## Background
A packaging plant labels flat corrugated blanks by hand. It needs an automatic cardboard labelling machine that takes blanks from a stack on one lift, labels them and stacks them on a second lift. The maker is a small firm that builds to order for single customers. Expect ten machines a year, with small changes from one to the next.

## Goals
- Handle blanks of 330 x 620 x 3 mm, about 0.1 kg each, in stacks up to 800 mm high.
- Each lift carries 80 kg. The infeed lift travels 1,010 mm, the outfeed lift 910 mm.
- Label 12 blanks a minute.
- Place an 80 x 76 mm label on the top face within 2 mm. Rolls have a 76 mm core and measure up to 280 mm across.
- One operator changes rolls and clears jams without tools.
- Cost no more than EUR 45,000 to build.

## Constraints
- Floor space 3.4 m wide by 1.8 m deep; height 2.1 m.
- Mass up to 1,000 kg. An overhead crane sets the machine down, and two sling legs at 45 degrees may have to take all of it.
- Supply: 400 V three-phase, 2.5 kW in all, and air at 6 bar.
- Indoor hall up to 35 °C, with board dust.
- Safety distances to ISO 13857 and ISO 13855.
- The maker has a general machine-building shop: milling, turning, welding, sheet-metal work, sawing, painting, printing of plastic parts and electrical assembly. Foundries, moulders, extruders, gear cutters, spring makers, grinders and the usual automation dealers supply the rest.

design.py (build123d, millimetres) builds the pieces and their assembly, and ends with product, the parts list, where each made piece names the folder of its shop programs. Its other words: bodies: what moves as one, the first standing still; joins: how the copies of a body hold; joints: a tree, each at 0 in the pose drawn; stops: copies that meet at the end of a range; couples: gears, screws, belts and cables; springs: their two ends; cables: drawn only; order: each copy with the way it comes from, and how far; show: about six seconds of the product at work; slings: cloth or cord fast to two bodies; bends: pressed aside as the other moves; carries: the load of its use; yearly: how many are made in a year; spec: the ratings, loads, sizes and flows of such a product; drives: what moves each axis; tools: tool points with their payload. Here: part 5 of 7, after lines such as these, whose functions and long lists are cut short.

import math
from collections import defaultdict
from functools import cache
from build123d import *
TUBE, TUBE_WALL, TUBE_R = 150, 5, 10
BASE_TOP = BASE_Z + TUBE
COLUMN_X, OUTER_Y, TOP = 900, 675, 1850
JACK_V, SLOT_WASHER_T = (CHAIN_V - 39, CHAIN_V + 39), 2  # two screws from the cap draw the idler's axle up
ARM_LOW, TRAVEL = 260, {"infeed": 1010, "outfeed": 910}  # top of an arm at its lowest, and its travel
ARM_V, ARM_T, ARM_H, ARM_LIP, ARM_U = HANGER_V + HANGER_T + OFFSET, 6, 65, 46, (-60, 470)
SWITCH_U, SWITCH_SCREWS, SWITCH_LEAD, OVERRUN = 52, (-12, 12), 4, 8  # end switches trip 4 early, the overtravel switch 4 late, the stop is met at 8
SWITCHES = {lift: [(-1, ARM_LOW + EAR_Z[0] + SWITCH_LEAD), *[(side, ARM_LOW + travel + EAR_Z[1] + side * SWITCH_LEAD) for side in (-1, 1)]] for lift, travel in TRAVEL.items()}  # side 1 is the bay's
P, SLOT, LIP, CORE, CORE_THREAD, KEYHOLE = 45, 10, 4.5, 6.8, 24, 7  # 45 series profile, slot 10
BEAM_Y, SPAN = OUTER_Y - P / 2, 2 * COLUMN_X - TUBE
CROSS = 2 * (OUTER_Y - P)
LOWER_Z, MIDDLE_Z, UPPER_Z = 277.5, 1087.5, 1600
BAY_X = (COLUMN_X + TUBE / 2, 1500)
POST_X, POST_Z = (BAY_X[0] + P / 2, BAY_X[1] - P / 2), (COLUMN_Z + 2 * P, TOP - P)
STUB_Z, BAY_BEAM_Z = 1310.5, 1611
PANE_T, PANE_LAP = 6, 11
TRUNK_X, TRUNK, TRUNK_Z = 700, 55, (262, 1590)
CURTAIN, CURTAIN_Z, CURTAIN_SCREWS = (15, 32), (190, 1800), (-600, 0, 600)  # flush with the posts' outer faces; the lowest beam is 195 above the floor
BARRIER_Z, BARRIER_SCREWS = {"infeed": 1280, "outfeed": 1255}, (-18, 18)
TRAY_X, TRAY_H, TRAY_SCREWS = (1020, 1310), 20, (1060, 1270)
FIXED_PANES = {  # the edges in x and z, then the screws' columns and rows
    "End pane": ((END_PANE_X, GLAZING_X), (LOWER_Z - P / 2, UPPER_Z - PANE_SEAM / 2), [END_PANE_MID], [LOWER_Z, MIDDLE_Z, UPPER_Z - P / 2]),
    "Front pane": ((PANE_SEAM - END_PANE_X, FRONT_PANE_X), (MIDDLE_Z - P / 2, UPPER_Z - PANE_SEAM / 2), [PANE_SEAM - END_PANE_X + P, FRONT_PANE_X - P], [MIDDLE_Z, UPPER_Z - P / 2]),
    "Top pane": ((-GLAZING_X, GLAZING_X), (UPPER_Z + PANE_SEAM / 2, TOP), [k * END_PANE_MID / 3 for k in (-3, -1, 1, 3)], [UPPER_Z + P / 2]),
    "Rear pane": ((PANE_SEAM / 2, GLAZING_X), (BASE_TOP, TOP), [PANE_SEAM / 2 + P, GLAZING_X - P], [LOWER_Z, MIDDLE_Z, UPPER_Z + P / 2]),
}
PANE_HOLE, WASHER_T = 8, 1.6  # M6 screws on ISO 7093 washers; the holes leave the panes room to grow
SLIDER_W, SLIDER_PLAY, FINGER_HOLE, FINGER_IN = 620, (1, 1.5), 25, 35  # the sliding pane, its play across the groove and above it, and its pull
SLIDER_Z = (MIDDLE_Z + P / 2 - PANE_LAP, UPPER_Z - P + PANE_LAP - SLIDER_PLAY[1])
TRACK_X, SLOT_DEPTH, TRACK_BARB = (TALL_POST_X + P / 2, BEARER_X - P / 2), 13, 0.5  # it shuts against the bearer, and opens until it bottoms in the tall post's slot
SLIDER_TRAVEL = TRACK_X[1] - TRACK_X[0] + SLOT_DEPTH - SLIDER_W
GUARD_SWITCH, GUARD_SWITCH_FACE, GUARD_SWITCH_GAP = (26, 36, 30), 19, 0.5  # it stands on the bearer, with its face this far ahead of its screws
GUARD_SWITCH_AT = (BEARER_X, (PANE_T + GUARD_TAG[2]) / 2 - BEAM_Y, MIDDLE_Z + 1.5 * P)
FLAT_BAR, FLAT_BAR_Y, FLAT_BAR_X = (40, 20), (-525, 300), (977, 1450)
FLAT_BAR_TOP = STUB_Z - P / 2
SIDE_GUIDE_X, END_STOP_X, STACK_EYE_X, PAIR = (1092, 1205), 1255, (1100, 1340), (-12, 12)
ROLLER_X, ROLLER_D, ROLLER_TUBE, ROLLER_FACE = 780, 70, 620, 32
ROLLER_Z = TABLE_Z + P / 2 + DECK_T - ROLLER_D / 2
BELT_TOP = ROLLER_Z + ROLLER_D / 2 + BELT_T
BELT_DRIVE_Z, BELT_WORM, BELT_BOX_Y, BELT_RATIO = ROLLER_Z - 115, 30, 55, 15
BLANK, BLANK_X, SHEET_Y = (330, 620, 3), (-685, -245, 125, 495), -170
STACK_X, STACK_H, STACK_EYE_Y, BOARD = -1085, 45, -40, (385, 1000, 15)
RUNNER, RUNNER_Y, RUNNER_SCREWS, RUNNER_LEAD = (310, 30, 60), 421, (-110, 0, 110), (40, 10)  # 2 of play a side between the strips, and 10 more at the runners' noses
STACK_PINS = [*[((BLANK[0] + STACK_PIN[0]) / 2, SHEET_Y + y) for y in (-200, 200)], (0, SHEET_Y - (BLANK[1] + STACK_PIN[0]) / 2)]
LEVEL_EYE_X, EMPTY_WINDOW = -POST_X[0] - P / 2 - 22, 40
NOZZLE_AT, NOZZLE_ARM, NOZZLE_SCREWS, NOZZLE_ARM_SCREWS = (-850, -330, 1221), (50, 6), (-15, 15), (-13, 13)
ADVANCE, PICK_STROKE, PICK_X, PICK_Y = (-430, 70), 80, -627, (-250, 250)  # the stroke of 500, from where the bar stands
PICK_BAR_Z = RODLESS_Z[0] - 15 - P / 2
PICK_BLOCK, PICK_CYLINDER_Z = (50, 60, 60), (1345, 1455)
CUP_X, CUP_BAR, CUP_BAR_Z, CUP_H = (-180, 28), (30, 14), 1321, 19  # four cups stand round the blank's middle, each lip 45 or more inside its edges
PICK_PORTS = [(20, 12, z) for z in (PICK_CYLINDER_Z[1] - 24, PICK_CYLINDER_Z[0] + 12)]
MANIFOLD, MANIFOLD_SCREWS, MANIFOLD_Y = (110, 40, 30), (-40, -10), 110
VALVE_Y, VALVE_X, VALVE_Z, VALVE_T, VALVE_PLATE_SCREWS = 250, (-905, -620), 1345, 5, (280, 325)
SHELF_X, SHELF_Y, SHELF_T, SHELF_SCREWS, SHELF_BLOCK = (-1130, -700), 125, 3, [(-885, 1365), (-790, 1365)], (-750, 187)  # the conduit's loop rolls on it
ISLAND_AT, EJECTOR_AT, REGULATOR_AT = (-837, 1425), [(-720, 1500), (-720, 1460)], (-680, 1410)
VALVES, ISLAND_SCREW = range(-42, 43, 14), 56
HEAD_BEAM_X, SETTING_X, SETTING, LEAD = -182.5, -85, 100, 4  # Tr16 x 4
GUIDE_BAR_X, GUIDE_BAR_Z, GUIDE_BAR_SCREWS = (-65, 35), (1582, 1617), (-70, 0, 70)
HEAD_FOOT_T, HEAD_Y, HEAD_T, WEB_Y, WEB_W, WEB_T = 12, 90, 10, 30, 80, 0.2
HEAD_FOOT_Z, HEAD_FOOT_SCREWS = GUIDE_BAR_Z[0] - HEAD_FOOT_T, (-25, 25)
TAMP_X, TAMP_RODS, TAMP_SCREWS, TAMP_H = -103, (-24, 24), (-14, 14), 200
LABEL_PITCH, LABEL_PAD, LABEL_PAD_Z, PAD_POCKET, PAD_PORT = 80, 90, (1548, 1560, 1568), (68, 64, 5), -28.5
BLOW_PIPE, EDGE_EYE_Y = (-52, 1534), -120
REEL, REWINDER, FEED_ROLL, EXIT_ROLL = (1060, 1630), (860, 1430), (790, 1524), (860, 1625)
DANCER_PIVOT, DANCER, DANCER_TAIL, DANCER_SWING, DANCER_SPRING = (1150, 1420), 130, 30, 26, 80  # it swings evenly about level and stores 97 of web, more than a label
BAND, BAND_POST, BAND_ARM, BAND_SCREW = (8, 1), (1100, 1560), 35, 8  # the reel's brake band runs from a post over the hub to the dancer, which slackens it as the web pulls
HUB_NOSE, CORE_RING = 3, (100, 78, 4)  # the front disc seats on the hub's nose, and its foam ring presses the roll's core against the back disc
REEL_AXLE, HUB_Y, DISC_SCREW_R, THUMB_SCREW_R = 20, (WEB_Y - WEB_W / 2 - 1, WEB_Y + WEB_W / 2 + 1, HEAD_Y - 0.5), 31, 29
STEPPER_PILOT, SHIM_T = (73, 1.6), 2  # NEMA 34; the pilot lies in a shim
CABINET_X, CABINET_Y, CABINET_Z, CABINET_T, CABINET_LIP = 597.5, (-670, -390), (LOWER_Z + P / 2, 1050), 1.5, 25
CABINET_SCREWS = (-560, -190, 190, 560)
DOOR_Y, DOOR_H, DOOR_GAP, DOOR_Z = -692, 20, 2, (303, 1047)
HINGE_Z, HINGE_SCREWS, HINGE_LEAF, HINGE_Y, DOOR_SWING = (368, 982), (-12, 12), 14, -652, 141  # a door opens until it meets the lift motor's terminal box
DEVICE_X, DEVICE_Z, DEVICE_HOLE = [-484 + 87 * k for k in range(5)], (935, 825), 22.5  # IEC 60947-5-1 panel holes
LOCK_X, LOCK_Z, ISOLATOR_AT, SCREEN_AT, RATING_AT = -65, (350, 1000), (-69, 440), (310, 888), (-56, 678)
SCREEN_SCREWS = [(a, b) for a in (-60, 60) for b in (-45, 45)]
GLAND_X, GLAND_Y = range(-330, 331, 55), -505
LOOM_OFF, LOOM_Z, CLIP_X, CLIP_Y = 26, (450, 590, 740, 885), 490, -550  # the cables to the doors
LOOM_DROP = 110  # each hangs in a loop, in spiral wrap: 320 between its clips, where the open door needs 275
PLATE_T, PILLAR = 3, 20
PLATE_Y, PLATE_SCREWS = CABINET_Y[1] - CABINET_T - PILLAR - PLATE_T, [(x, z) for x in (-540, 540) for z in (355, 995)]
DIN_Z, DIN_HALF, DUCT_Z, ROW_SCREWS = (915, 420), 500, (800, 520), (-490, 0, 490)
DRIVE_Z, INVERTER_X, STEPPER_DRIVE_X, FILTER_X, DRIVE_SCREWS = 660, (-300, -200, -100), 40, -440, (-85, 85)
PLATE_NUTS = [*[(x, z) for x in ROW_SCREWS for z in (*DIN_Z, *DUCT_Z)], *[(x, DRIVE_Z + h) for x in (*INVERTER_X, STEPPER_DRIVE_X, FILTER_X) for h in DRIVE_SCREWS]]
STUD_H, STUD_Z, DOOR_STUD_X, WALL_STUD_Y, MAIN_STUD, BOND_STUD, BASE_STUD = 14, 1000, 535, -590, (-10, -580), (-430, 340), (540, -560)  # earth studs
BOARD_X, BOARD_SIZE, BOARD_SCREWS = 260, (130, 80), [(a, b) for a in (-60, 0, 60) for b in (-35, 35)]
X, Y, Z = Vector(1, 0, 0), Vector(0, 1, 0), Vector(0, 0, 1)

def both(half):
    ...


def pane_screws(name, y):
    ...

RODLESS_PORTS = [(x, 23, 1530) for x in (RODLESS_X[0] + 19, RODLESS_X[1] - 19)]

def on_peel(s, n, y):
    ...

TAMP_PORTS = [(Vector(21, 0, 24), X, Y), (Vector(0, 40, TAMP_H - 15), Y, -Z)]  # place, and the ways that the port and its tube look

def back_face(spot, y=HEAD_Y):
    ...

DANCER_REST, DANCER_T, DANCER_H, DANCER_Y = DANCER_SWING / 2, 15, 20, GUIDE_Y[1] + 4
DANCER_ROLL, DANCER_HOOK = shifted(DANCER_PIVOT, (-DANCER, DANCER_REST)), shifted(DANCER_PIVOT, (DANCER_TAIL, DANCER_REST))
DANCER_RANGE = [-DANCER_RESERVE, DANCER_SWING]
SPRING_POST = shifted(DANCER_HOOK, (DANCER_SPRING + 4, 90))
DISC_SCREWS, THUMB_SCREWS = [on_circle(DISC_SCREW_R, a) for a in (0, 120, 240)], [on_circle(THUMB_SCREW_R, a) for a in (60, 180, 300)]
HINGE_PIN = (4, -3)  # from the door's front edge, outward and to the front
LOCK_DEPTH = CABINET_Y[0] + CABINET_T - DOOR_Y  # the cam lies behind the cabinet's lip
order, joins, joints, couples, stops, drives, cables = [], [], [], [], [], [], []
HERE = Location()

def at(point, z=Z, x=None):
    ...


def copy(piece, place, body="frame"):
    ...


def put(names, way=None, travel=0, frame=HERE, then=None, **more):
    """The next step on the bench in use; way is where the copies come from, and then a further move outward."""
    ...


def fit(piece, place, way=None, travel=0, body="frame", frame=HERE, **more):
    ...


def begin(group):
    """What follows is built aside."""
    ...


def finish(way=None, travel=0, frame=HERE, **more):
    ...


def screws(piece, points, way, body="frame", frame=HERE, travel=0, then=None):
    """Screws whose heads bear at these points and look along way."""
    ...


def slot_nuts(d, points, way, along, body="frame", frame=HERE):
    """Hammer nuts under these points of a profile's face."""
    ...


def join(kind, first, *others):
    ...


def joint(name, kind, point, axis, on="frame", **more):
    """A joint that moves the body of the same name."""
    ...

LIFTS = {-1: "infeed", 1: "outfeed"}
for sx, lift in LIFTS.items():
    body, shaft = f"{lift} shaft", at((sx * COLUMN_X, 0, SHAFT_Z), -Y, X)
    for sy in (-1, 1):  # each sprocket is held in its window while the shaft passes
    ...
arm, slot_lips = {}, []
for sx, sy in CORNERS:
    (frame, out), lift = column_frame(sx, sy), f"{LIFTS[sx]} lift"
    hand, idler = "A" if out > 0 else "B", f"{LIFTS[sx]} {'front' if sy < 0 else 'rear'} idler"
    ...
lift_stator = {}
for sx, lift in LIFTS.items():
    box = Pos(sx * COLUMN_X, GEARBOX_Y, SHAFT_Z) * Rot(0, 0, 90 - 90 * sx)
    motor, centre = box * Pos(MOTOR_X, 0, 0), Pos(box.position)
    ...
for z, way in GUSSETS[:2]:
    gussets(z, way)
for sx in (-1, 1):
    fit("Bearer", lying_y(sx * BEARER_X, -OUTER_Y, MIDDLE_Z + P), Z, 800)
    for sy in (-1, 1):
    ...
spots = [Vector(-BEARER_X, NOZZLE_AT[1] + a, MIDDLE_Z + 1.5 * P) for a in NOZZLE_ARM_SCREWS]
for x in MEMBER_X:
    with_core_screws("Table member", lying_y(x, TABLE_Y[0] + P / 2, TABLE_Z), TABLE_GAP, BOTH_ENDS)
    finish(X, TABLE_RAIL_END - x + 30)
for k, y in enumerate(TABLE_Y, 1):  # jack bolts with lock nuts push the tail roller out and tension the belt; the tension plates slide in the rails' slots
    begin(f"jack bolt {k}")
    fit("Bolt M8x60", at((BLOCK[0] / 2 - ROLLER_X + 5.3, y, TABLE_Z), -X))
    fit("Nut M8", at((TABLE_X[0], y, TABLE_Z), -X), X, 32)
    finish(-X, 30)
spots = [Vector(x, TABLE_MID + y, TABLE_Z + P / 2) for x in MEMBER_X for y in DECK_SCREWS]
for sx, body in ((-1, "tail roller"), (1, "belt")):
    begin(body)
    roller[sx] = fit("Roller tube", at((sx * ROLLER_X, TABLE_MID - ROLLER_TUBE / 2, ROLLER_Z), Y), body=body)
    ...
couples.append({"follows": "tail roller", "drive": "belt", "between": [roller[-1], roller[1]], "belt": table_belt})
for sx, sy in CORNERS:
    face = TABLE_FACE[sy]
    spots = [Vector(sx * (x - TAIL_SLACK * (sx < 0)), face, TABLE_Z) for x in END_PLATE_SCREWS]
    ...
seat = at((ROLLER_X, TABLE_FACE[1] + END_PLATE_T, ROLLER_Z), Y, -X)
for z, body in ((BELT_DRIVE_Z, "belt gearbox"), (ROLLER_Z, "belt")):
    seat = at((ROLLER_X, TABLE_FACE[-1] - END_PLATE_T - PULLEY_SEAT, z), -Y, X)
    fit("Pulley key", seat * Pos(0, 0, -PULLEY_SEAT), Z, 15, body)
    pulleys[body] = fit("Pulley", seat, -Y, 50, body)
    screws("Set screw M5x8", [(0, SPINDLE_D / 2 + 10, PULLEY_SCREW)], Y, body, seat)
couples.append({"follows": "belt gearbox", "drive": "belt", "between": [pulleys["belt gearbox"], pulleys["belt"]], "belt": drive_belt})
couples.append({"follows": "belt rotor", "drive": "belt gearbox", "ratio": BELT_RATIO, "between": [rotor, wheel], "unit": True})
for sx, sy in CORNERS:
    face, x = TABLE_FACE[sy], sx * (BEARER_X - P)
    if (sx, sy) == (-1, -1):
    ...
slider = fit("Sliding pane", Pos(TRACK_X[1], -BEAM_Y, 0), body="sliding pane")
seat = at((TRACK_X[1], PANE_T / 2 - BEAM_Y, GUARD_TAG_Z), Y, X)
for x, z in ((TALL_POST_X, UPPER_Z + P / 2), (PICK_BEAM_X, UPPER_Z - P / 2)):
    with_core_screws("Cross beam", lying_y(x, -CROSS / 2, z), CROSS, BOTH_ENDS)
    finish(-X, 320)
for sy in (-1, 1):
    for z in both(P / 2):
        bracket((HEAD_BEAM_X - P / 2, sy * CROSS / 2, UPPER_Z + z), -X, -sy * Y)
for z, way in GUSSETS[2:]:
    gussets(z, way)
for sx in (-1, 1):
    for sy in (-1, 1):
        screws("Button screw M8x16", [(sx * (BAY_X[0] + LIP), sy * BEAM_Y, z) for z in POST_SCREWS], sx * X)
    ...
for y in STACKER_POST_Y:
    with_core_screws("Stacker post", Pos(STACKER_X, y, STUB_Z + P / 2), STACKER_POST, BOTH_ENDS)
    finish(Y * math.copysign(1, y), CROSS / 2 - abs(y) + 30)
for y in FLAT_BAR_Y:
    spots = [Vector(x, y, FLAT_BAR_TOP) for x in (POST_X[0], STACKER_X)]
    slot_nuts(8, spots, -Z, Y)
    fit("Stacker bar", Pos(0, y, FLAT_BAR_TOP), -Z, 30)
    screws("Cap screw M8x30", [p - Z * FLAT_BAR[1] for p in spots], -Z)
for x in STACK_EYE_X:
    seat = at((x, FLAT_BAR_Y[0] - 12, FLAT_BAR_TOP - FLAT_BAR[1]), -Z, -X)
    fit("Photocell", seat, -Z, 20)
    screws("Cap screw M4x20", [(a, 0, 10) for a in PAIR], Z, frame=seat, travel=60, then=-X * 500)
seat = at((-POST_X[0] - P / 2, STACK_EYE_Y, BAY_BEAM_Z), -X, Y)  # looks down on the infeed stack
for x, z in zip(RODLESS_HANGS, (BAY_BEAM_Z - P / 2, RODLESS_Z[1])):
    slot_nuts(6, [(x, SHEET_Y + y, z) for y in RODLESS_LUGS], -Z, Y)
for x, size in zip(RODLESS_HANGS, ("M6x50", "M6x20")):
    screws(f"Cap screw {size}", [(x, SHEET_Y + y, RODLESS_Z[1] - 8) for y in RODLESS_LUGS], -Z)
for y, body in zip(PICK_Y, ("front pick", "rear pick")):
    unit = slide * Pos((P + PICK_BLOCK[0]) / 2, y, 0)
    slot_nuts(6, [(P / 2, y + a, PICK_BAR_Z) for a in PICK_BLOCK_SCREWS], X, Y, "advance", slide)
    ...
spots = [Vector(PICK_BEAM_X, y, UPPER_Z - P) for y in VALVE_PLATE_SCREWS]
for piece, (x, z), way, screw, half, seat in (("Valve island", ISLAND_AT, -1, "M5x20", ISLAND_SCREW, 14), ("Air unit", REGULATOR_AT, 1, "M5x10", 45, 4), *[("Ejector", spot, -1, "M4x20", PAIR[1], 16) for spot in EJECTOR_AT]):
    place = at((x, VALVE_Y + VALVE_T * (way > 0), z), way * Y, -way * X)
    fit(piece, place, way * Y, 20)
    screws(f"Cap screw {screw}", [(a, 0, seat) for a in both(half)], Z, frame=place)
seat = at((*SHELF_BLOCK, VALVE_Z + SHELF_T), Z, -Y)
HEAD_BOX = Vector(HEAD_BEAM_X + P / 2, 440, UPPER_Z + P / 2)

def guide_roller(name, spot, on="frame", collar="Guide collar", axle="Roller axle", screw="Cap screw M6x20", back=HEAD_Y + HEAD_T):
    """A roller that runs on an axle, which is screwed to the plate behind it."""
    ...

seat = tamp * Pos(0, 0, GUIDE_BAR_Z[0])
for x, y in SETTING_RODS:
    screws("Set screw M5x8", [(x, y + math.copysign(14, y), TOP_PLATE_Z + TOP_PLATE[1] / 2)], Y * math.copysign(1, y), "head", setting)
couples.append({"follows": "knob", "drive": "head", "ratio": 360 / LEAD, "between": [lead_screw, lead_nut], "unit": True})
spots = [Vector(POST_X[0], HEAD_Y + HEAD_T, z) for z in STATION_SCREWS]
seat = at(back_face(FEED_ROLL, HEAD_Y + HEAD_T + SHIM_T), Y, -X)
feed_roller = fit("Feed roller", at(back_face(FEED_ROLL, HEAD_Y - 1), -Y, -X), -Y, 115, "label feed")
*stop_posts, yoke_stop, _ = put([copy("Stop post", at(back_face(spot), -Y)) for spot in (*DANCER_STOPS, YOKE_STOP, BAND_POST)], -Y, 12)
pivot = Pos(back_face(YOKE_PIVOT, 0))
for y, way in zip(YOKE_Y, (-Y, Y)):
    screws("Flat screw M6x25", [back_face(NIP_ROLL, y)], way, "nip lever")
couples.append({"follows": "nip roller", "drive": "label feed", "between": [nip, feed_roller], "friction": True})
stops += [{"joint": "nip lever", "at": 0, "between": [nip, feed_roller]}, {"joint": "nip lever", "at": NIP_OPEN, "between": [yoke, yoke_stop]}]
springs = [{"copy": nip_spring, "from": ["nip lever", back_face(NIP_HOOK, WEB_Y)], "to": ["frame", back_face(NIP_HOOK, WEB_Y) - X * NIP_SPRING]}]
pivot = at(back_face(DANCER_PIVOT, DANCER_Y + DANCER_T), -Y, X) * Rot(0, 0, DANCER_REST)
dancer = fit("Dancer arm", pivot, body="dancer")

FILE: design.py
dancer_roller = guide_roller("dancer roller", DANCER_ROLL, "dancer", "Dancer collar", "Dancer axle", "Flat screw M6x25", DANCER_Y + DANCER_T)
finish(-Y, 30)
fit("Shoulder screw", at(back_face(DANCER_PIVOT), -Y), -Y, 30)
hooks = [back_face(spot, DANCER_Y - 7.5) for spot in (DANCER_HOOK, SPRING_POST)]
for hook, body, length, face in zip(hooks, ("dancer", "frame"), (25, 35), (DANCER_Y, HEAD_Y)):  # the spring hangs on two screws with lock nuts
    begin(f"spring anchor on {body}")
    fit(f"Cap screw M4x{length}", at(hook - Y * 4, -Y), body=body)
    fit("Nut M4", at((hook.X, face, hook.Z), -Y), Y, 25, body)
    finish(-Y, 30)
dancer_spring = fit("Dancer spring", Pos(hooks[0] + Z * 2), X, 20)
joint("dancer", "hinge", pivot.position, Y, range=DANCER_RANGE)
stops += [{"joint": "dancer", "at": angle, "between": [dancer, post]} for angle, post in zip(DANCER_RANGE, stop_posts)]
springs.append({"copy": dancer_spring, "from": ["dancer", hooks[0] + Z * 2], "to": ["frame", hooks[1] - Z * 2]})
hubs = {}
for body, spot, disc in (("rewinder", REWINDER, "Rewind disc"), ("reel", REEL, "Reel back disc")):
    front = at(back_face(spot, HUB_Y[0]), Y, X)
    fit("Reel axle", at(back_face(spot), -Y), -Y, 150)
    screws("Cap screw M8x25", [back_face(spot, HEAD_Y + HEAD_T)], Y)
    begin(body)
    hubs[body] = fit("Reel hub", front, body=body)
    fit(disc, front * Pos(0, 0, HUB_Y[1] - HUB_Y[0]), Y, 20, body)
    screws("Button screw M4x12", [(a, b, HUB_Y[1] - HUB_Y[0] + 2) for a, b in DISC_SCREWS], Z, body, front)
    finish(-Y, 150)
    fit("Slot washer", front * Pos(0, 0, -HUB_NOSE - 0.5 - SLOT_WASHER_T), -Y, 10)
    screws("Button screw M8x16", [(0, 0, -HUB_NOSE - 0.5 - SLOT_WASHER_T)], -Z, frame=front)
    if body == "reel":
        band = fit("Brake band", HERE, in_place="wound")
        screws("Button screw M4x10", [(BAND_SCREW - BAND_ARM, DANCER_H / 2 + BAND[1], DANCER_T / 2)], Y, "dancer", pivot)
        fit("Label roll", front * Pos(0, 0, 1), -Y, 130, body)
        begin("front disc")
        join("glue", fit("Reel front disc", front * Pos(0, 0, -HUB_NOSE - 2), body=body), fit("Core ring", front * Pos(0, 0, -HUB_NOSE), Y, 10, body))
        finish(-Y, 50)
        screws("Thumb screw", [(a, b, -HUB_NOSE - 2) for a, b in THUMB_SCREWS], -Z, body, front, 20)
    else:
        join("clamp", fit("Rewind clasp", front, -Y, 100, body), hubs[body])
    joint(body, "hinge", front.position, Y, **({"holds_by": [band, hubs[body]]} if body == "reel" else {}))
couples.append({"follows": "rewinder", "drive": "label feed", "between": [hubs["rewinder"], feed_roller], "belt": fit("Rewind belt", HERE, in_place="wound")})  # stretched on; it slips by design
web = put([copy("Supply web", HERE), copy("Head web", HERE, "head"), copy("Backing web", HERE)], in_place="threaded")
spots = [Vector(x, y, TOP) for x in TRAY_SCREWS for y in both(BEAM_Y)]
slot_nuts(6, spots, Z, X)
fit("Top tray", Pos(0, 0, TOP), Z, 20)
screws("Button screw M6x12", [p + Z * 1.5 for p in spots], Z)

# ---- cabinet: welded, filled, then set between the lower and the middle beam
slot_nuts(8, [(x, -BEAM_Y, CABINET_Z[0]) for x in CABINET_SCREWS], Z, X)
slot_nuts(8, [(x, -BEAM_Y, MIDDLE_Z - P / 2) for x in CABINET_SCREWS], -Z, X)
begin("cabinet")
shell = fit("Cabinet shell", HERE)
floor = fit("Cabinet floor", Pos(0, 0, CABINET_Z[0]), -Y, 320)
join("weld", shell, floor, fit("Cabinet roof", Pos(0, 0, CABINET_Z[1]) * Rot(0, 180, 0), -Y, 320))
for side in (-1, 1):
    join("press", shell, *put([copy("Clinch nut", at((side * (CABINET_X - CABINET_T), HINGE_Y, z + h), -side * X)) for z in HINGE_Z for h in HINGE_SCREWS], -side * X, 10))
for spot, way in (*[((side * (CABINET_X - CABINET_T), WALL_STUD_Y, STUD_Z), -side * X) for side in (-1, 1)], ((*MAIN_STUD, CABINET_Z[0] + CABINET_T), Z), ((CABINET_X, *BOND_STUD), X)):
    join("weld", floor if way == Z else shell, fit("Earth stud", at(spot, way), way, 40))
put([copy("Plate pillar", at((x, PLATE_Y + PLATE_T, z), Y)) for x, z in PLATE_SCREWS], -Y, 30)
screws("Button screw M6x10", [(x, CABINET_Y[1], z) for x, z in PLATE_SCREWS], Y)


def on_plate(x, z, out=0):
    return at((x, PLATE_Y - out, z), -Y, X)


RAIL_ROWS = [[("Breaker", -440), ("Breaker", -380), ("Breaker", -320), ("Breaker", -260), ("Contactor", -200), ("Contactor", -140), ("Safety relay", -80), ("Control supply", 60), ("Stepper supply", 160), ("PLC", 340),
              ("Safety relay", -55), ("Safety relay", -30), ("Fuse module", 5), ("Safety relay", -105)],
             [("Terminal row", 0), ("Brake relay", 380), ("Brake relay", 400)]]
begin("back plate")
join("press", fit("Back plate", HERE), *put([copy("Plate nut", at((x, PLATE_Y + PLATE_T, z), Y)) for x, z in PLATE_NUTS], Y, 10))
for z, row in zip(DIN_Z, RAIL_ROWS):
    rail = fit("DIN rail", on_plate(0, z), -Y, 20)
    screws("Button screw M5x8", [(x, PLATE_Y - 1, z) for x in ROW_SCREWS], -Y)
    join("clamp", rail, *[fit(piece, on_plate(x, z), X, DIN_HALF - x + 360) for piece, x in sorted(row, key=lambda device: device[1])])
for z in DUCT_Z:
    fit("Wiring duct", on_plate(0, z), -Y, 20)
    screws("Button screw M5x8", [(x, PLATE_Y - 2, z) for x in ROW_SCREWS], -Y)
for piece, x in (("Mains filter", FILTER_X), *[("Inverter", x) for x in INVERTER_X], ("Stepper drive", STEPPER_DRIVE_X)):
    fit(piece, on_plate(x, DRIVE_Z), -Y, 160)
    screws("Button screw M5x8", [(x, PLATE_Y - 3, DRIVE_Z + h) for h in DRIVE_SCREWS], -Y)
put([copy("Board pillar", on_plate(BOARD_X + a, DRIVE_Z + b)) for a, b in BOARD_SCREWS], -Y, 12)
fit("Interface board", on_plate(BOARD_X, DRIVE_Z, 10), -Y, 160)
screws("Cap screw M3x6", [(BOARD_X + a, PLATE_Y - 11.6, DRIVE_Z + b) for a, b in BOARD_SCREWS], -Y)
finish(-Y, 320)
screws("Button screw M6x10", [(x, PLATE_Y, z) for x, z in PLATE_SCREWS], -Y)
CLIP_Z = {-1: LOOM_Z, 1: LOOM_Z[2:3]}
for side, heights in CLIP_Z.items():
    join("glue", shell, *put([copy("Cable clip", at((side * (CABINET_X - CABINET_T), CLIP_Y, z), -side * X, Y)) for z in heights], -side * X, 40))
finish(-Y, 400)
put([copy("Cabinet spacer", Pos(x, -BEAM_Y, CABINET_Z[1])) for x in CABINET_SCREWS], -Y, 60)
screws("Button screw M8x12", [(x, -BEAM_Y, CABINET_Z[0] + CABINET_T) for x in CABINET_SCREWS], Z, travel=45)
screws("Button screw M8x25", [(x, -BEAM_Y, CABINET_Z[1] - CABINET_T) for x in CABINET_SCREWS], -Z, travel=60)
put([copy("Gland", at((x, GLAND_Y, CABINET_Z[0]), -Z)) for x in GLAND_X], -Z, 65)
put([copy("Gland nut", Pos(x, GLAND_Y, CABINET_Z[0] + CABINET_T)) for x in GLAND_X], Z, 45)


# ---- doors
def on_door(x, z, out=0):
    return at((x, DOOR_Y - out, z), -Y, X)


DEVICES = [["Clear lens", "Blue button", "Mushroom", "Green button", "Selector"], ["Red lens", "Switch key", "Red button", "Black button", "Black button"]]
LOCKS = {"lower lock": on_door(LOCK_X, LOCK_Z[0]) * Rot(0, 0, 180), "upper lock": on_door(LOCK_X, LOCK_Z[1])}
for side, body in ((-1, "left door"), (1, "right door")):
    begin(body)
    door = fit(body.capitalize(), at((0, DOOR_Y, 0), Y, -X), body=body)
    join("weld", door, fit("Earth stud", at((side * DOOR_STUD_X, DOOR_Y + CABINET_T, STUD_Z), Y), Y, 30, body))
    if side > 0:
        join("weld", door, fit("Door strip", Pos(0, DOOR_Y + DOOR_H, 0), Y, 20, body))
        fit("Touch panel", on_door(*SCREEN_AT), -Y, 50, body)
        screws("Cap screw M3x6", [(a, b, -CABINET_T) for a, b in SCREEN_SCREWS], -Z, body, on_door(*SCREEN_AT))
    else:
        for z, row in zip(DEVICE_Z, DEVICES):
            for x, front in zip(DEVICE_X, row):
                put([copy(p, on_door(x, z), body) for p in (["Stop disc"] if front == "Mushroom" else ["Legend plate", "Legend insert"])], -Y, 10)
                put([copy(p, on_door(x, z, 1.5), body) for p in ("Bezel", front)], -Y, 30)
                fit("Contact block", on_door(x, z, -CABINET_T), Y, 30, body)
        keyhole = on_door(DEVICE_X[1], DEVICE_Z[1], 1.5)
        spare = fit("Spare key", keyhole, -Y, 30, body)
        join("linked", fit("Key ring", keyhole, body=body, in_place="opened"), "Switch key-1", spare)
        put([copy(p, on_door(*ISOLATOR_AT), body) for p in ("Isolator plate", "Isolator handle")], -Y, 30)
        fit("Isolator switch", on_door(*ISOLATOR_AT, -CABINET_T), Y, 30, body)
        join("glue", door, fit("Rating plate", on_door(*RATING_AT), -Y, 10, body))
        for lock, seat in LOCKS.items():
            put([copy("Lock housing", seat, body), copy("Lock insert", seat, lock)], -Y, 40)
            fit("Lock nut", seat * Pos(0, 0, -CABINET_T), Y, 40, body)
            joint(lock, "hinge", seat.position, Y, body, range=[0, 90])
    join("glue", door, *put([copy("Cable clip", at((side * CLIP_X, DOOR_Y + CABINET_T, z), Y, X), body) for z in CLIP_Z[side]], Y, 30))
    leaves = [Pos(side * CABINET_X, DOOR_Y, z) * Rot(0, 90 - 90 * side, 0) for z in HINGE_Z]
    for leaf in leaves:
        put([copy("Hinge frame leaf", leaf), copy("Hinge door leaf", leaf, body)], -Y, 60)
        screws("Button screw M4x6", [(-HINGE_LEAF, CABINET_T, h) for h in HINGE_SCREWS], Y, body, leaf)
    join("glue", door, fit("Door seal", at((side * (CABINET_X + DOOR_GAP) / 2, DOOR_Y + CABINET_T, sum(DOOR_Z) / 2), Y, X), Y, 35, body))
    finish(X, 30, then=-Y * 120) if side > 0 else finish(-Y, 120)
    for lock, seat in LOCKS.items() if side < 0 else ():  # the cams go in through the other door's opening
        fit("Lock cam", seat * Pos(0, 0, -LOCK_DEPTH - 3), Y, 30, lock, then=Vector(200, 0, math.copysign(40, DRIVE_Z - seat.position.Z)))
        screws("Button screw M5x10", [(LOCK_X, DOOR_Y + LOCK_DEPTH + 3, seat.position.Z)], Y, lock, then=X * 200)
    for leaf in leaves:
        screws("Button screw M4x10", [(4, HINGE_Y - DOOR_Y, h) for h in HINGE_SCREWS], X, frame=leaf)
    unlocked = {"lower lock": 90, "upper lock": 90, **({"left door": 60} if side > 0 else {})}
    joint(body, "hinge", (leaves[0] * Pos(*HINGE_PIN, 0)).position, side * Z, range=[0, DOOR_SWING], after=unlocked)
    stops.append({"joint": body, "at": DOOR_SWING, "between": [door, lift_stator[side]]})

# ---- the work: four blanks on the belt, and a stack on its pallet on the infeed lift; at work a second pallet, without pins, lies against the outfeed arms' stops
pallet = Pos(STACK_X, 0, ARM_LOW - ARM_H + ARM_T + RUNNER[2])
begin("pallet")
runners = put([copy("Board runner", pallet * Pos(0, sy * RUNNER_Y, 0) * Rot(0, 0, 90 - 90 * sy), "infeed lift") for sy in (-1, 1)])
board = fit("Stack board", pallet, Z, 20, "infeed lift")
put([copy("Wood screw", pallet * Pos(x, y, BOARD[2]), "infeed lift") for x in RUNNER_SCREWS for y in both(RUNNER_Y)], Z, 45)
put([copy("Stack pin", pallet * Pos(x, y, BOARD[2]), "infeed lift") for x, y in STACK_PINS], Z, 20)
screws("Flat screw M6x25", [(x, y, 0) for x, y in STACK_PINS], -Z, "infeed lift", pallet)
finish(-X, 640)
for runner, sy in zip(runners, (-1, 1)):
    join("rests", runner, arm[-1, sy])

join("rests", fit("Stack", Pos(STACK_X, SHEET_Y, pallet.position.Z + BOARD[2]), -X, 640, "infeed lift"), board)
BLANK_PITCH = BLANK_X[2] - BLANK_X[1]
BLANKS = [f"blank {k + 1}" for k in range(len(BLANK_X))]
for x, body in zip(BLANK_X, BLANKS):
    fit("Blank", Pos(x, SHEET_Y, BELT_TOP), X, max(1, BLANK_X[1] - x), body, then=Y * 1200)
    joint(body, "slide", (x, SHEET_Y, BELT_TOP), X, range=[0, BLANK_PITCH], loose=True, after=dict.fromkeys(BLANKS[BLANKS.index(body) + 1:], BLANK_PITCH))

# ---- the sliding pane's travel and switch, and the fixed panes last; screws in polycarbonate go in dry, the M6 with 2.5 N m
joint("sliding pane", "slide", (TRACK_X[1] - SLIDER_W / 2, -BEAM_Y, SLIDER_Z[0]), X, range=[-SLIDER_TRAVEL, 0])
stops += [{"joint": "sliding pane", "at": 0, "between": [slider, "Bearer-2"]}, {"joint": "sliding pane", "at": -SLIDER_TRAVEL, "between": [slider, "Tall post-1"]}]
seat = Pos(GUARD_SWITCH_AT)
slot_nuts(4, [(0, y, 0) for y in PAIR], Z, Y, frame=seat)
fit("Guard switch", seat, Z, 40)
screws("Cap screw M4x40", [(0, y, GUARD_SWITCH[2]) for y in PAIR], Z, frame=seat)
for name, ((left, right), *_) in FIXED_PANES.items():
    for shift in (-left - right, 0) if left > 0 else (0,):  # end and rear panes go in pairs
        face = Rot(0, 0, 180 * (name == "Rear pane")) * Pos(shift, -OUTER_Y, 0)
        slot_nuts(6, pane_screws(name, 0), -Y, X, frame=face)
        fit(name, HERE, -Y, 20, frame=face)
        put([copy("Axle washer", face * at(p, -Y)) for p in pane_screws(name, -PANE_T)], -Y, 10, face)
        screws("Button screw M6x16", pane_screws(name, -PANE_T - WASHER_T), -Y, frame=face)


# ================================================================ cables and air lines
BLACK, WHITE, SENSOR, AIR, EARTH = "black rubber", "#e4e2d8 rubber", "#8c8c88 rubber", "#2a48c8 plastic", "#9ab81e plastic"


def cable(d, finish, *corners, r=None):
    """Straight runs between corners (x, y, z, and the body if it isn't the frame), bent round each to a radius of r at most."""
    spots, owners = [Vector(c[:3]) for c in corners], [c[3] if len(c) > 3 else "frame" for c in corners]
    legs = [b - a for a, b in zip(spots, spots[1:])]
    wants = [0, *[(r or 3.5 * d) * math.tan(math.radians(a.get_angle(b)) / 2) for a, b in zip(legs, legs[1:])], 0]
    shares = [1, *[min(1, (leg.length - 1) / (a + b + 1e-6)) for leg, a, b in zip(legs, wants, wants[1:])], 1]
    cuts = [want * min(before, after) for want, before, after in zip(wants, shares, shares[1:])]
    through = []
    for k, leg in enumerate(legs):
        way = leg.normalized()
        through += [[owners[k], spots[k] + way * cuts[k], way], [owners[k + 1], spots[k + 1] - way * cuts[k + 1], way]]
    cables.append({"d": d, "finish": finish, "through": through})


def on(body, *points):
    return [(*p, body) for p in points]


def from_gland(k, level, start=None):
    """From the terminal row, or straight from a drive's foot (x, z), down through a gland to a level under the cabinet."""
    x, row, front = GLAND_X[k], PLATE_Y - 30, PLATE_Y - 68
    if start:
        return [(start[0], front, start[1]), (start[0], front, 530), (x, GLAND_Y, 420), (x, GLAND_Y, level)]
    return [(x, row, DIN_Z[1] - 28), (x, row, 360), (x, GLAND_Y, 341), (x, GLAND_Y, level)]


def on_base(d):
    return BASE_TOP + d / 2 + 0.5


def along_cross_tube(sx, d, z):
    """Strapped to its inner side, clear of the arms."""
    return [(sx * (COLUMN_X - TUBE / 2 - d / 2 - 0.5), y, z) for y in both(440)]


# ---- motors, brakes and encoder
DRIVE_TOP, DRIVE_FOOT, TERMINAL_TOP = DRIVE_Z + 72.5, DRIVE_Z - 72.5, DIN_Z[1] + 28
for sx, gland, inverter in ((-1, 0, INVERTER_X[0]), (1, 12, INVERTER_X[2])):
    cable(12, BLACK, *from_gland(gland, 232, (inverter, DRIVE_FOOT)), (sx * 600, GLAND_Y, 232), (sx * 690, -698, 232), (sx * 803, -698, 300), (sx * 803, -740, 300))
cable(9, WHITE, *from_gland(4, 260), (GLAND_X[4], GLAND_Y, 20), (-430, -560, 20), (-480, -700, 20), (-640, -750, 215), (-720, -790, 385), (-782, -790, 385), r=120)
cable(7, SENSOR, *from_gland(6, 12), (880, GLAND_Y, 12), (880, -875, 12), (825, -880, 130), (803, -880, 300), (803, -840, 300), r=60)
cable(9, BLACK, *from_gland(11, 218, (INVERTER_X[1], DRIVE_FOOT)), (640, GLAND_Y, 218), (750, -435, 218), (750, -435, BELT_DRIVE_Z - 180))
cable(6, BLACK, *from_gland(10, 207), (560, GLAND_Y, 207), (667.5, -600, 207), (667.5, -600, 1300), (594, -612, 1335), (512, -618, 1265), (560, -622, 1172), (650, -618, 1180), (680, -540, 1195), (690, 260, 1195), (690, 260, ROLLER_Z), (ROLLER_X - 34, 260, ROLLER_Z), r=60)
cable(8, BLACK, *from_gland(8, 186, (STEPPER_DRIVE_X, DRIVE_Z - 75)), (700, GLAND_Y, 186), *along_cross_tube(1, 8, 160), (FEED_ROLL[0], 500, 190), (FEED_ROLL[0], 500, FEED_ROLL[1]), (FEED_ROLL[0], HEAD_Y + HEAD_T + SHIM_T + 118, FEED_ROLL[1]))

# ---- sensors, over the junction boxes
for sx, gland in ((-1, 3), (1, 7)):
    low = on_base(8) + 4
    cable(8, SENSOR, *from_gland(gland, 176), (sx * 700, GLAND_Y, 176), *along_cross_tube(sx, 8, 172), (sx * 660, 490, low), (sx * 620, 560, low), (sx * 620, 590, 309), (sx * 620, BEAM_Y - 20, 309))
    sockets = [[(sx * (620 + x), BEAM_Y + y, high), (sx * (620 + x), BEAM_Y + y, 330)] for y, high in ((-10, 365), (10, 385)) for x in (42, 14, -14, -42)]
    for k, (side, z) in enumerate(SWITCHES[LIFTS[sx]]):
        x, back = sx * (815 - 6 * k), sx * (COLUMN_X + side * (SWITCH_U + 6))
        lead = [(back, 518, z + 18), (back, 518, 1565), (x, 518, 1565)] if side > 0 else [(back - sx * 8, 518, z), (x, 518, z)]
        cable(4, SENSOR, *lead, (x, 518, 365), *sockets[k])
    low = on_base(4)
    for k, sy in enumerate((1, -1)):
        across = [(sx * 800, GLAND_Y, low), *along_cross_tube(sx, 4, 150)] if sy < 0 else []
        y, z = sy * (CROSS - CURTAIN[1]) / 2, CURTAIN_Z[0] + 25
        cable(4, SENSOR, (sx * (BAY_X[1] - CURTAIN[0]), y, z), (sx * 1440, y, z), (sx * 1400, sy * 570, low), (sx * 1080, sy * 570, low), (sx * 1040, sy * 505, low), *across, (sx * 740, 505 - 10 * k, low), (sx * 730, 530 - 10 * k, 385), *sockets[4 + k])
    x, y = sx * POST_X[0], CROSS / 2 - 16
    cable(4, SENSOR, (x, y, BARRIER_Z[LIFTS[sx]] - 12), (x, y, 260), (sx * 1090, 580, 215), (sx * 1060, 512, low), (sx * 752, 512, low), (sx * 742, 540, 365), *sockets[3])
for k, x in enumerate(STACK_EYE_X):
    y, z, low = FLAT_BAR_Y[0] - 20, FLAT_BAR_TOP - FLAT_BAR[1] - 20, on_base(4)
    cable(4, SENSOR, (x, y, z), (x, y - 22 - 6 * k, z), (979, y - 22 - 6 * k, z), (979, y - 22 - 6 * k, 226), (1100, -582 - 6 * k, 222), (1130, -560, low), (1070, -496 + 5 * k, low), (794, -496 + 5 * k, low), *along_cross_tube(1, 4, 144 - 6 * k), (720 - 8 * k, 480 - 8 * k, low), (700 - 8 * k, 520, 385), *sockets[6 + k])

# ---- valve island and pick unit
ISLAND_END, ISLAND_TOP, ISLAND_Y, REGULATOR_Y, DUCT_Y = ISLAND_AT[0] + VALVES[-1] + 6.5, ISLAND_AT[1] + 45, VALVE_Y - 30, VALVE_Y + VALVE_T + 24, P - OUTER_Y + 28
cable(10, SENSOR, (BOARD_X, PLATE_Y - 24, DRIVE_Z - 24), *from_gland(1, 216, (BOARD_X, DRIVE_Z - 24)), (-620, GLAND_Y, 216), (-TRUNK_X, DUCT_Y, 216), (-TRUNK_X, DUCT_Y, 1630), (-690, -480, 1630), (-690, 100, 1606), (-809, ISLAND_Y, 1570), (-809, ISLAND_Y, ISLAND_TOP))  # the coils
cable(10, SENSOR, *from_gland(2, 204), (-620, GLAND_Y, 204), (-TRUNK_X - 12, DUCT_Y, 204), (-TRUNK_X - 12, DUCT_Y, 1618), (-715, -480, 1618), (-740, 100, 1596), (-879, ISLAND_Y, 1570), (-879, ISLAND_Y, ISLAND_TOP))  # the sensors and their 24 V
cable(4, SENSOR, (LEVEL_EYE_X + 2, STACK_EYE_Y, BAY_BEAM_Z + 8), (LEVEL_EYE_X + 2, STACK_EYE_Y, 1660), (-865, ISLAND_Y, 1660), (-865, ISLAND_Y, ISLAND_TOP))
cable(20, BLACK, (-POST_X[0], 0, TOP - P), (-POST_X[0], 0, 1770), (-830, 20, 1645), (-800, 420, 1600), (-800, 420, REGULATOR_AT[1]), (-800, REGULATOR_Y, REGULATOR_AT[1]), (REGULATOR_AT[0] - 38, REGULATOR_Y, REGULATOR_AT[1]), r=62)  # the air supply
cable(8, AIR, (REGULATOR_AT[0] + 38, REGULATOR_Y, REGULATOR_AT[1]), (-590, REGULATOR_Y, REGULATOR_AT[1]), (-590, ISLAND_Y, REGULATOR_AT[1]), (ISLAND_END, ISLAND_Y, REGULATOR_AT[1]))
cable(6, AIR, (-823, ISLAND_Y, ISLAND_TOP), (-823, ISLAND_Y, 1600), (-725, 100, 1620), (-690, -520, 1660), (-705, -715, 1662), (-815, -705, 1600), (-862, -700, 1470), (-843, -700, 1330), (-760, -600, 1215), (-770, -385, 1140), (NOZZLE_AT[0] - 12, -385, 1130), (NOZZLE_AT[0] - 12, NOZZLE_AT[1], 1130), (NOZZLE_AT[0] - 12, NOZZLE_AT[1], NOZZLE_AT[2] - 22), r=130)
cable(4, SENSOR, (ISLAND_END, ISLAND_Y, 1422), (-600, ISLAND_Y, 1422), (-600, REGULATOR_Y, 1422), (REGULATOR_AT[0] + 38, REGULATOR_Y, 1422))  # dump valve and pressure switch
for k, (x, z) in enumerate(EJECTOR_AT):
    cable(4, AIR, (-795, ISLAND_Y + 10 * k, ISLAND_TOP), (-795, ISLAND_Y + 10 * k, 1528), (x - 44, VALVE_Y - 8, 1528), (x - 44, VALVE_Y - 8, z), (x - 30, VALVE_Y - 8, z))
    cable(4, SENSOR, (x - 22, VALVE_Y - 16, z), (x - 22, 188, z), (-795 - 14 * k, 188, 1415), (-795 - 14 * k, VALVE_Y - 45, 1415))  # its vacuum switch
for x, (port, y, z), side in zip((-851, -837), RODLESS_PORTS, (1, -1)):
    cable(6, AIR, (x, ISLAND_Y, ISLAND_TOP), (x, ISLAND_Y, 1540), (x, -40, 1540), (x, SHEET_Y + y + 13.5, z), (port + side * 27, SHEET_Y + y + 13.5, z))
cable(4, SENSOR, (-865, VALVE_Y - 45, 1460), (-865, 182, 1460), (-900, 182, 1549), (-900, SHEET_Y + 21, 1549))  # the rodless cylinder's reed switches, above the pick units' way
(CUP_EJECTOR, PAD_EJECTOR), BAR_FACE, SHELF_TOP = EJECTOR_AT, PICK_X - P / 2, VALVE_Z + SHELF_T
LOOP_X, LOOP_Y, LOOP_Z = -960, 145, SHELF_TOP + 11  # the loop keeps its full bend with the bar over the stack
cable(8, AIR, (CUP_EJECTOR[0], VALVE_Y - 16, CUP_EJECTOR[1]), (CUP_EJECTOR[0], 178, CUP_EJECTOR[1]), (-740, 178, 1430), (-740, 178, SHELF_TOP + MANIFOLD[2]))  # the cups' vacuum
for y, colour in ((208, AIR), (214, AIR), (220, SENSOR)):
    cable(4, colour, (ISLAND_END, y, 1398), (-760, y, 1398), (-760, y, SHELF_TOP + MANIFOLD[2]))
cable(18, BLACK, (SHELF_BLOCK[0] - MANIFOLD[1] / 2, LOOP_Y, LOOP_Z), *on("advance", (LOOP_X, LOOP_Y, LOOP_Z), (LOOP_X, LOOP_Y, PICK_BAR_Z), (BAR_FACE - MANIFOLD[2], LOOP_Y, PICK_BAR_Z)), r=56)
for y, body in zip(PICK_Y, ("front pick", "rear pick")):
    side, x, y = math.copysign(1, y), PICK_X + (P + PICK_BLOCK[0]) / 2, SHEET_Y + y
    runs = [[(BAR_FACE - 5 - 5 * k, reach, PICK_BAR_Z - 8 * side) for reach in (MANIFOLD_Y - MANIFOLD[0] / 2, y - side * (55 + 6 * k))] for k in range(5)]
    under_bar = [[*run, (*run[1][:2], 1432), (x + 60 + 6 * k, run[1][1], 1432)] for k, run in enumerate(runs)]
    (_, port, upper), (_, _, lower) = PICK_PORTS
    cable(4, AIR, *on("advance", *under_bar[0], (x + 60, y - 30, upper), (x + 29, y - 30, upper), (x + 29, y + port - 18, upper)))
    cable(4, AIR, *on("advance", *under_bar[1], (x + 66, y + port, 1410), (x + 29, y + port, 1410), (x + 29, y + port, lower + 18)))
    fitting = CUP_BAR_Z + CUP_BAR[1] + 15
    cable(4, AIR, *on("advance", *under_bar[2], (x + 110, y, 1420)), *on(body, (x + 110, y, 1385), (x + CUP_X[1], y, 1385), (x + CUP_X[1], y, fitting)), r=25)
    cable(4, AIR, *on("advance", *runs[3], (x + CUP_X[0] - 70, y - side * 30, 1450)), *on(body, (x + CUP_X[0] - 70, y, 1390), (x + CUP_X[0], y, 1390), (x + CUP_X[0], y, fitting)), r=30)
    cable(3, SENSOR, *on("advance", *under_bar[4], (x + 50, y - side * 22, 1395), (x + 20, y - side * 22, 1395)))  # reed switches

# ---- label head
BOX_X, BOX_Y, BOX_Z = HEAD_BOX
cable(6, SENSOR, *from_gland(9, 197), (600, GLAND_Y, 197), (TRUNK_X, DUCT_Y, 205), (TRUNK_X, DUCT_Y, 1620), (-130, -622, 1620), (-140, -570, 1650), (HEAD_BEAM_X, -520, 1650), (HEAD_BEAM_X, 270, 1650), (BOX_X + 9, 290, 1655), (BOX_X + 9, 320, BOX_Z), (BOX_X + 9, BOX_Y - 75, BOX_Z))
SENSORS = [[(70, 200, 1636), on_peel(138, 46, 60), on_peel(138, 13, 60)], [(-30, 200, 1636), (-30, EDGE_EYE_Y, 1636), (-30, EDGE_EYE_Y, HEAD_FOOT_Z - 6), (SETTING_X + 16, EDGE_EYE_Y, HEAD_FOOT_Z - 6)], [(TAMP_X, 200, 1636), (TAMP_X, WEB_Y + 40, 1636)]]
for y, lead in zip((42, 14, -14), SENSORS):
    cable(4, SENSOR, (BOX_X + 30, BOX_Y + y, BOX_Z + 10), (lead[0][0] + 20, BOX_Y + y, BOX_Z + 10), *on("head", *lead))
x, y, z = Vector(GUARD_SWITCH_AT) + (GUARD_SWITCH[0] / 2 - GUARD_SWITCH_FACE, GUARD_SWITCH[1] / 2, 7)
cable(4, SENSOR, (x, y, z), (x, -585, z), (670, -585, z), (670, -585, 1560), (620, -627, 1610), (-150, -627, 1610), (-150, -560, 1610), (-150, -470, 1649), (-170, -420, 1649), (-170, 200, 1649),
      (-145, 270, 1649), (-145, 345, 1649), (BOX_X + 60, 365, BOX_Z + 10), (BOX_X + 60, BOX_Y - 42, BOX_Z + 10), (BOX_X + 30, BOX_Y - 42, BOX_Z + 10))  # the guard switch
PAD_UP_Z, PAD_DOWN_Z = [GUIDE_BAR_Z[0] + port.Z for port, _, _ in TAMP_PORTS]
PORTS = [on("head", (TAMP_X + 30, 130, PAD_UP_Z), (TAMP_X + 30, WEB_Y + 18, PAD_UP_Z)), on("head", (TAMP_X, WEB_Y + 49, 1700), (TAMP_X, WEB_Y + 49, PAD_DOWN_Z - 18)),
         on("head", (BLOW_PIPE[0], 150, BLOW_PIPE[1]), (BLOW_PIPE[0], HEAD_Y + HEAD_T + 15, BLOW_PIPE[1])), on("label pad", (TAMP_X + PAD_PORT, 130, 1680), (TAMP_X + PAD_PORT, WEB_Y, 1680), (TAMP_X + PAD_PORT, WEB_Y, LABEL_PAD_Z[2] + 15))]
SOURCES = [*[(x, VALVE_Y - 45, 1440) for x in (-795, -809, -823)], (PAD_EJECTOR[0] + 23, VALVE_Y - 16, PAD_EJECTOR[1])]  # pad up, pad down, blow pipe; the pad's vacuum
for k, ((x, start, z), port) in enumerate(zip(SOURCES, PORTS)):
    y = 176 + 6 * k
    cable(4, AIR, (x, start, z), (x, y, z), (x, y, 1550), (-260, y, 1550), (-150, 330, 1546), (-110, 330, *port[0][2:]), (port[0][0], 250, *port[0][2:]), *port, r=30)


# ---- inside the cabinet
def wire(d, finish, duct, a, b, lane=24):
    """From one terminal (x, z) to another, along a duct."""
    y = PLATE_Y - lane
    cable(d, finish, (a[0], y, a[1]), (a[0], y, duct), (b[0], y, duct), (b[0], y, b[1]), r=3.1 * d)


def under(k, high, shift=0):
    return RAIL_ROWS[0][k][1] + shift, DIN_Z[0] - high / 2


UPPER_DUCT, LOWER_DUCT = DUCT_Z
ROW_TOP = DIN_Z[0] + 42.5
cable(5, BLACK, (FILTER_X, PLATE_Y - 30, DRIVE_Z + 70), (FILTER_X, PLATE_Y - 30, DIN_Z[0] - 42.5))
for k in (0, 1, 4):  # main breaker to those of the control supply and the drives; first contactor to second
    top = ROW_TOP - 4 * (k > 3)
    wire(5, BLACK, 990, (RAIL_ROWS[0][k][1] + 12, top), (RAIL_ROWS[0][k + 1][1] - 12, top), 30)
wire(5, BLACK, 840, under(2, 85), under(4, 77, -12), 40)
wire(5, BLACK, 840, under(5, 77, -15), under(3, 85), 50)
for k, x in enumerate(INVERTER_X):
    wire(5, BLACK, UPPER_DUCT, under(5, 77), (x, DRIVE_TOP), 18 + 8 * k)
    wire(4, SENSOR, UPPER_DUCT, under(9, 100, 20 * k - 60), (x + 20, DRIVE_TOP), 44 + 4 * k)
wire(5, BLACK, UPPER_DUCT, under(1, 85), under(7, 125, -20), 44)
wire(5, BLACK, UPPER_DUCT, under(5, 77, 20), under(8, 125, -20), 50)
wire(5, "red plastic", UPPER_DUCT, under(8, 125, 20), (STEPPER_DRIVE_X, DRIVE_Z + 75), 18)
wire(4, SENSOR, UPPER_DUCT, under(9, 100), (STEPPER_DRIVE_X + 20, DRIVE_Z + 75), 38)
wire(5, AIR, 830, under(7, 125), under(12, 90, 12), 60)  # the 24 V goes through the fuse module
wire(5, AIR, UPPER_DUCT, under(12, 90), under(9, 100, -80), 30)
wire(5, AIR, UPPER_DUCT, under(12, 90, -12), under(6, 100), 24)
for k, (a, b) in enumerate(((13, 11), (11, 10), (6, 13))):  # the safety relays' contacts, in series
    wire(3, AIR, 995, (RAIL_ROWS[0][a][1], DIN_Z[0] + 50), (RAIL_ROWS[0][b][1], DIN_Z[0] + 50), 40 + 20 * k)
wire(5, AIR, UPPER_DUCT, under(10, 100), under(4, 77), 56)
cable(5, SENSOR, (BOARD_X + 20, PLATE_Y - 50, DIN_Z[0] - 50), (BOARD_X + 20, PLATE_Y - 50, DRIVE_Z + 24), (BOARD_X + 20, PLATE_Y - 24, DRIVE_Z + 24))
wire(5, SENSOR, LOWER_DUCT, under(9, 100, 80), (40, TERMINAL_TOP), 36)
cable(5, BLACK, *[(x, PLATE_Y - 42, z) for x, z in ((RAIL_ROWS[0][3][1], ROW_TOP), (RAIL_ROWS[0][3][1], 1000), (520, 1000), (520, LOWER_DUCT), (380, LOWER_DUCT), (380, DIN_Z[1] + 40))], r=15.5)  # the brakes' supply
cable(5, AIR, *[(x, PLATE_Y - 70, z) for x, z in (under(10, 100), (under(10, 100)[0], 770), (BOARD_X - 50, 770), (BOARD_X - 50, DRIVE_Z + 24))], (BOARD_X - 50, PLATE_Y - 24, DRIVE_Z + 24))  # the valves' 24 V
for x, z in (under(10, 100), under(11, 100)):  # a relay for each light curtain
    cable(5, SENSOR, (x, PLATE_Y - 78, z), (x, PLATE_Y - 78, 490), (x, PLATE_Y - 30, 480), (x, PLATE_Y - 30, TERMINAL_TOP))
(x, z), lane = under(13, 100), sum(INVERTER_X[1:]) / 2  # and one for the guard switch, whose lead passes between two inverters
cable(5, SENSOR, *[(a, PLATE_Y - 78, h) for a, h in ((x, z), (x, 765), (lane, 765), (lane, 490))], (lane, PLATE_Y - 30, 480), (lane, PLATE_Y - 30, TERMINAL_TOP))
cable(5, AIR, *[(x, PLATE_Y - 68, z) for x, z in (under(12, 90), (under(12, 90)[0], 490))], (under(12, 90)[0], PLATE_Y - 30, 480), (under(12, 90)[0], PLATE_Y - 30, TERMINAL_TOP))  # the sensors' two branches
for k, (_, x) in enumerate(RAIL_ROWS[1][1:]):
    wire(5, BLACK, LOWER_DUCT, (x, DIN_Z[1] + 40), ((-160, -20)[k], TERMINAL_TOP), 26 + 6 * k)
    cable(5, AIR, (x, PLATE_Y - 18, DIN_Z[1] + 40), (x, PLATE_Y - 18, DIN_Z[0] - 50))
LOOM_X, LOOM_Y, (ISOLATOR_X, ISOLATOR_Z) = CABINET_X - CABINET_T - LOOM_OFF, DOOR_Y + CABINET_T + LOOM_OFF, ISOLATOR_AT


def over_hinge(side, z, *start):
    """From spots (x, z) on a door through its clip, down in a loop, and up through the cabinet's clip."""
    near, far, low = side * (CLIP_X + 40), CLIP_Y - 42, z - LOOM_DROP
    door = [(x, LOOM_Y, h) for x, h in (*start, (near, z), (near, low))]
    return [*on("right door" if side > 0 else "left door", *door), (side * LOOM_X, far, low), (side * LOOM_X, far, z), (side * LOOM_X, GLAND_Y, z)]


MAINS_Z = 360
cable(11, BLACK, *over_hinge(-1, LOOM_Z[0], (ISOLATOR_X, ISOLATOR_Z - 35), (ISOLATOR_X, MAINS_Z), (-250, MAINS_Z), (-400, LOOM_Z[0])), (-470, GLAND_Y - 20, MAINS_Z), (GLAND_X[5], GLAND_Y - 20, MAINS_Z), (GLAND_X[5], GLAND_Y, 320), (GLAND_X[5], GLAND_Y, 5.5), (GLAND_X[5], OUTER_Y + 50, 5.5))  # mains
cable(9, BLACK, *over_hinge(-1, LOOM_Z[1], (ISOLATOR_X, ISOLATOR_Z + 35), (ISOLATOR_X, LOOM_Z[1])), (-500, PLATE_Y - 70, 552), (FILTER_X, PLATE_Y - 40, 552), (FILTER_X, PLATE_Y - 40, DRIVE_Z - 70))
for z, level, (end, high) in zip(DEVICE_Z, LOOM_Z[:1:-1], (under(6, 100), under(9, 100, -20))):
    cable(6, SENSOR, *over_hinge(-1, level, (DEVICE_X[1], z - 20), (DEVICE_X[1], level)), (-500, PLATE_Y - 72, 835), (end, PLATE_Y - 68, 835), (end, PLATE_Y - 55, high), r=19)
    for a, b in zip(DEVICE_X, DEVICE_X[1:]):
        cable(5, AIR, *on("left door", *[(x, LOOM_Y + 14, z - drop) for x, drop in ((a + 8, 20), (a + 8, 42), (b - 8, 42), (b - 8, 20))]))
cable(6, SENSOR, *over_hinge(1, LOOM_Z[2], (SCREEN_AT[0], SCREEN_AT[1] - 39), (SCREEN_AT[0], LOOM_Z[2])), (500, PLATE_Y - 72, 835), (400, PLATE_Y - 68, 835), (400, PLATE_Y - 55, DIN_Z[0] - 50), r=19)

# ---- earth: the mains' core lands on the main stud; from there to the terminals, and over the shell to the doors and the base
STUD_TOP = CABINET_Z[0] + CABINET_T + STUD_H
cable(4, EARTH, (GLAND_X[5], GLAND_Y, CABINET_Z[0]), (GLAND_X[5], GLAND_Y, 345), (GLAND_X[5], MAIN_STUD[1], 345), (*MAIN_STUD, 345), (*MAIN_STUD, STUD_TOP))
cable(4, EARTH, (*MAIN_STUD, STUD_TOP), (*MAIN_STUD, 360), (MAIN_STUD[0], PLATE_Y - 30, 360), (MAIN_STUD[0], PLATE_Y - 30, DIN_Z[1] - 28))
cable(5, EARTH, (CABINET_X + STUD_H, *BOND_STUD), (640, *BOND_STUD), (640, BOND_STUD[0], 275), (*BASE_STUD, 265), (*BASE_STUD, BASE_TOP + STUD_H))
for side, body in ((-1, "left door"), (1, "right door")):
    x = side * DOOR_STUD_X
    cable(4, EARTH, *on(body, (x, DOOR_Y + CABINET_T + STUD_H, STUD_Z), (x, DOOR_Y + 45, STUD_Z)), (x - side * 50, DOOR_Y + 55, STUD_Z + 15), (x - side * 50, WALL_STUD_Y, STUD_Z), (side * (CABINET_X - CABINET_T - STUD_H), WALL_STUD_Y, STUD_Z))


# ================================================================ what each piece is
BLUE, ORANGE, GREY = "#0b3f96 paint", "#e4500e paint", "#cbccc5 paint"
S235, AL, PROFILE, SHEET_AL, INOX, POM = "mild steel S235", "aluminium 6061-T6", "aluminium 6063-T6", "aluminium 5052-H32", "stainless steel 304", "acetal (POM)"
GEARMOTOR = "helical-worm gearbox size 63, 120:1, 145 Nm, with brake motor 0.37 kW 400 V"

BELT_MOTOR = "worm gearbox size 30, 15:1, 18 Nm, with motor 0.18 kW 400 V"
TELESCOPE = "twin-rod telescopic air cylinder, two stages, stroke 260, cushioned, with two reed switches"
DEVICE = "22 mm panel operator: bezel with button, lens, selector or key"
STANDARD = {"Cap screw": "ISO4762", "Button screw": "ISO7380", "Flat screw": "ISO10642", "Set screw": "ISO4026", "Bolt": "ISO4017", "Nut": "ISO4032"}


def made(material, finish, *names, **more):
    return {name: {"folder": name.lower().replace(" ", "_"), "material": material, "finish": finish, **more} for name in names}
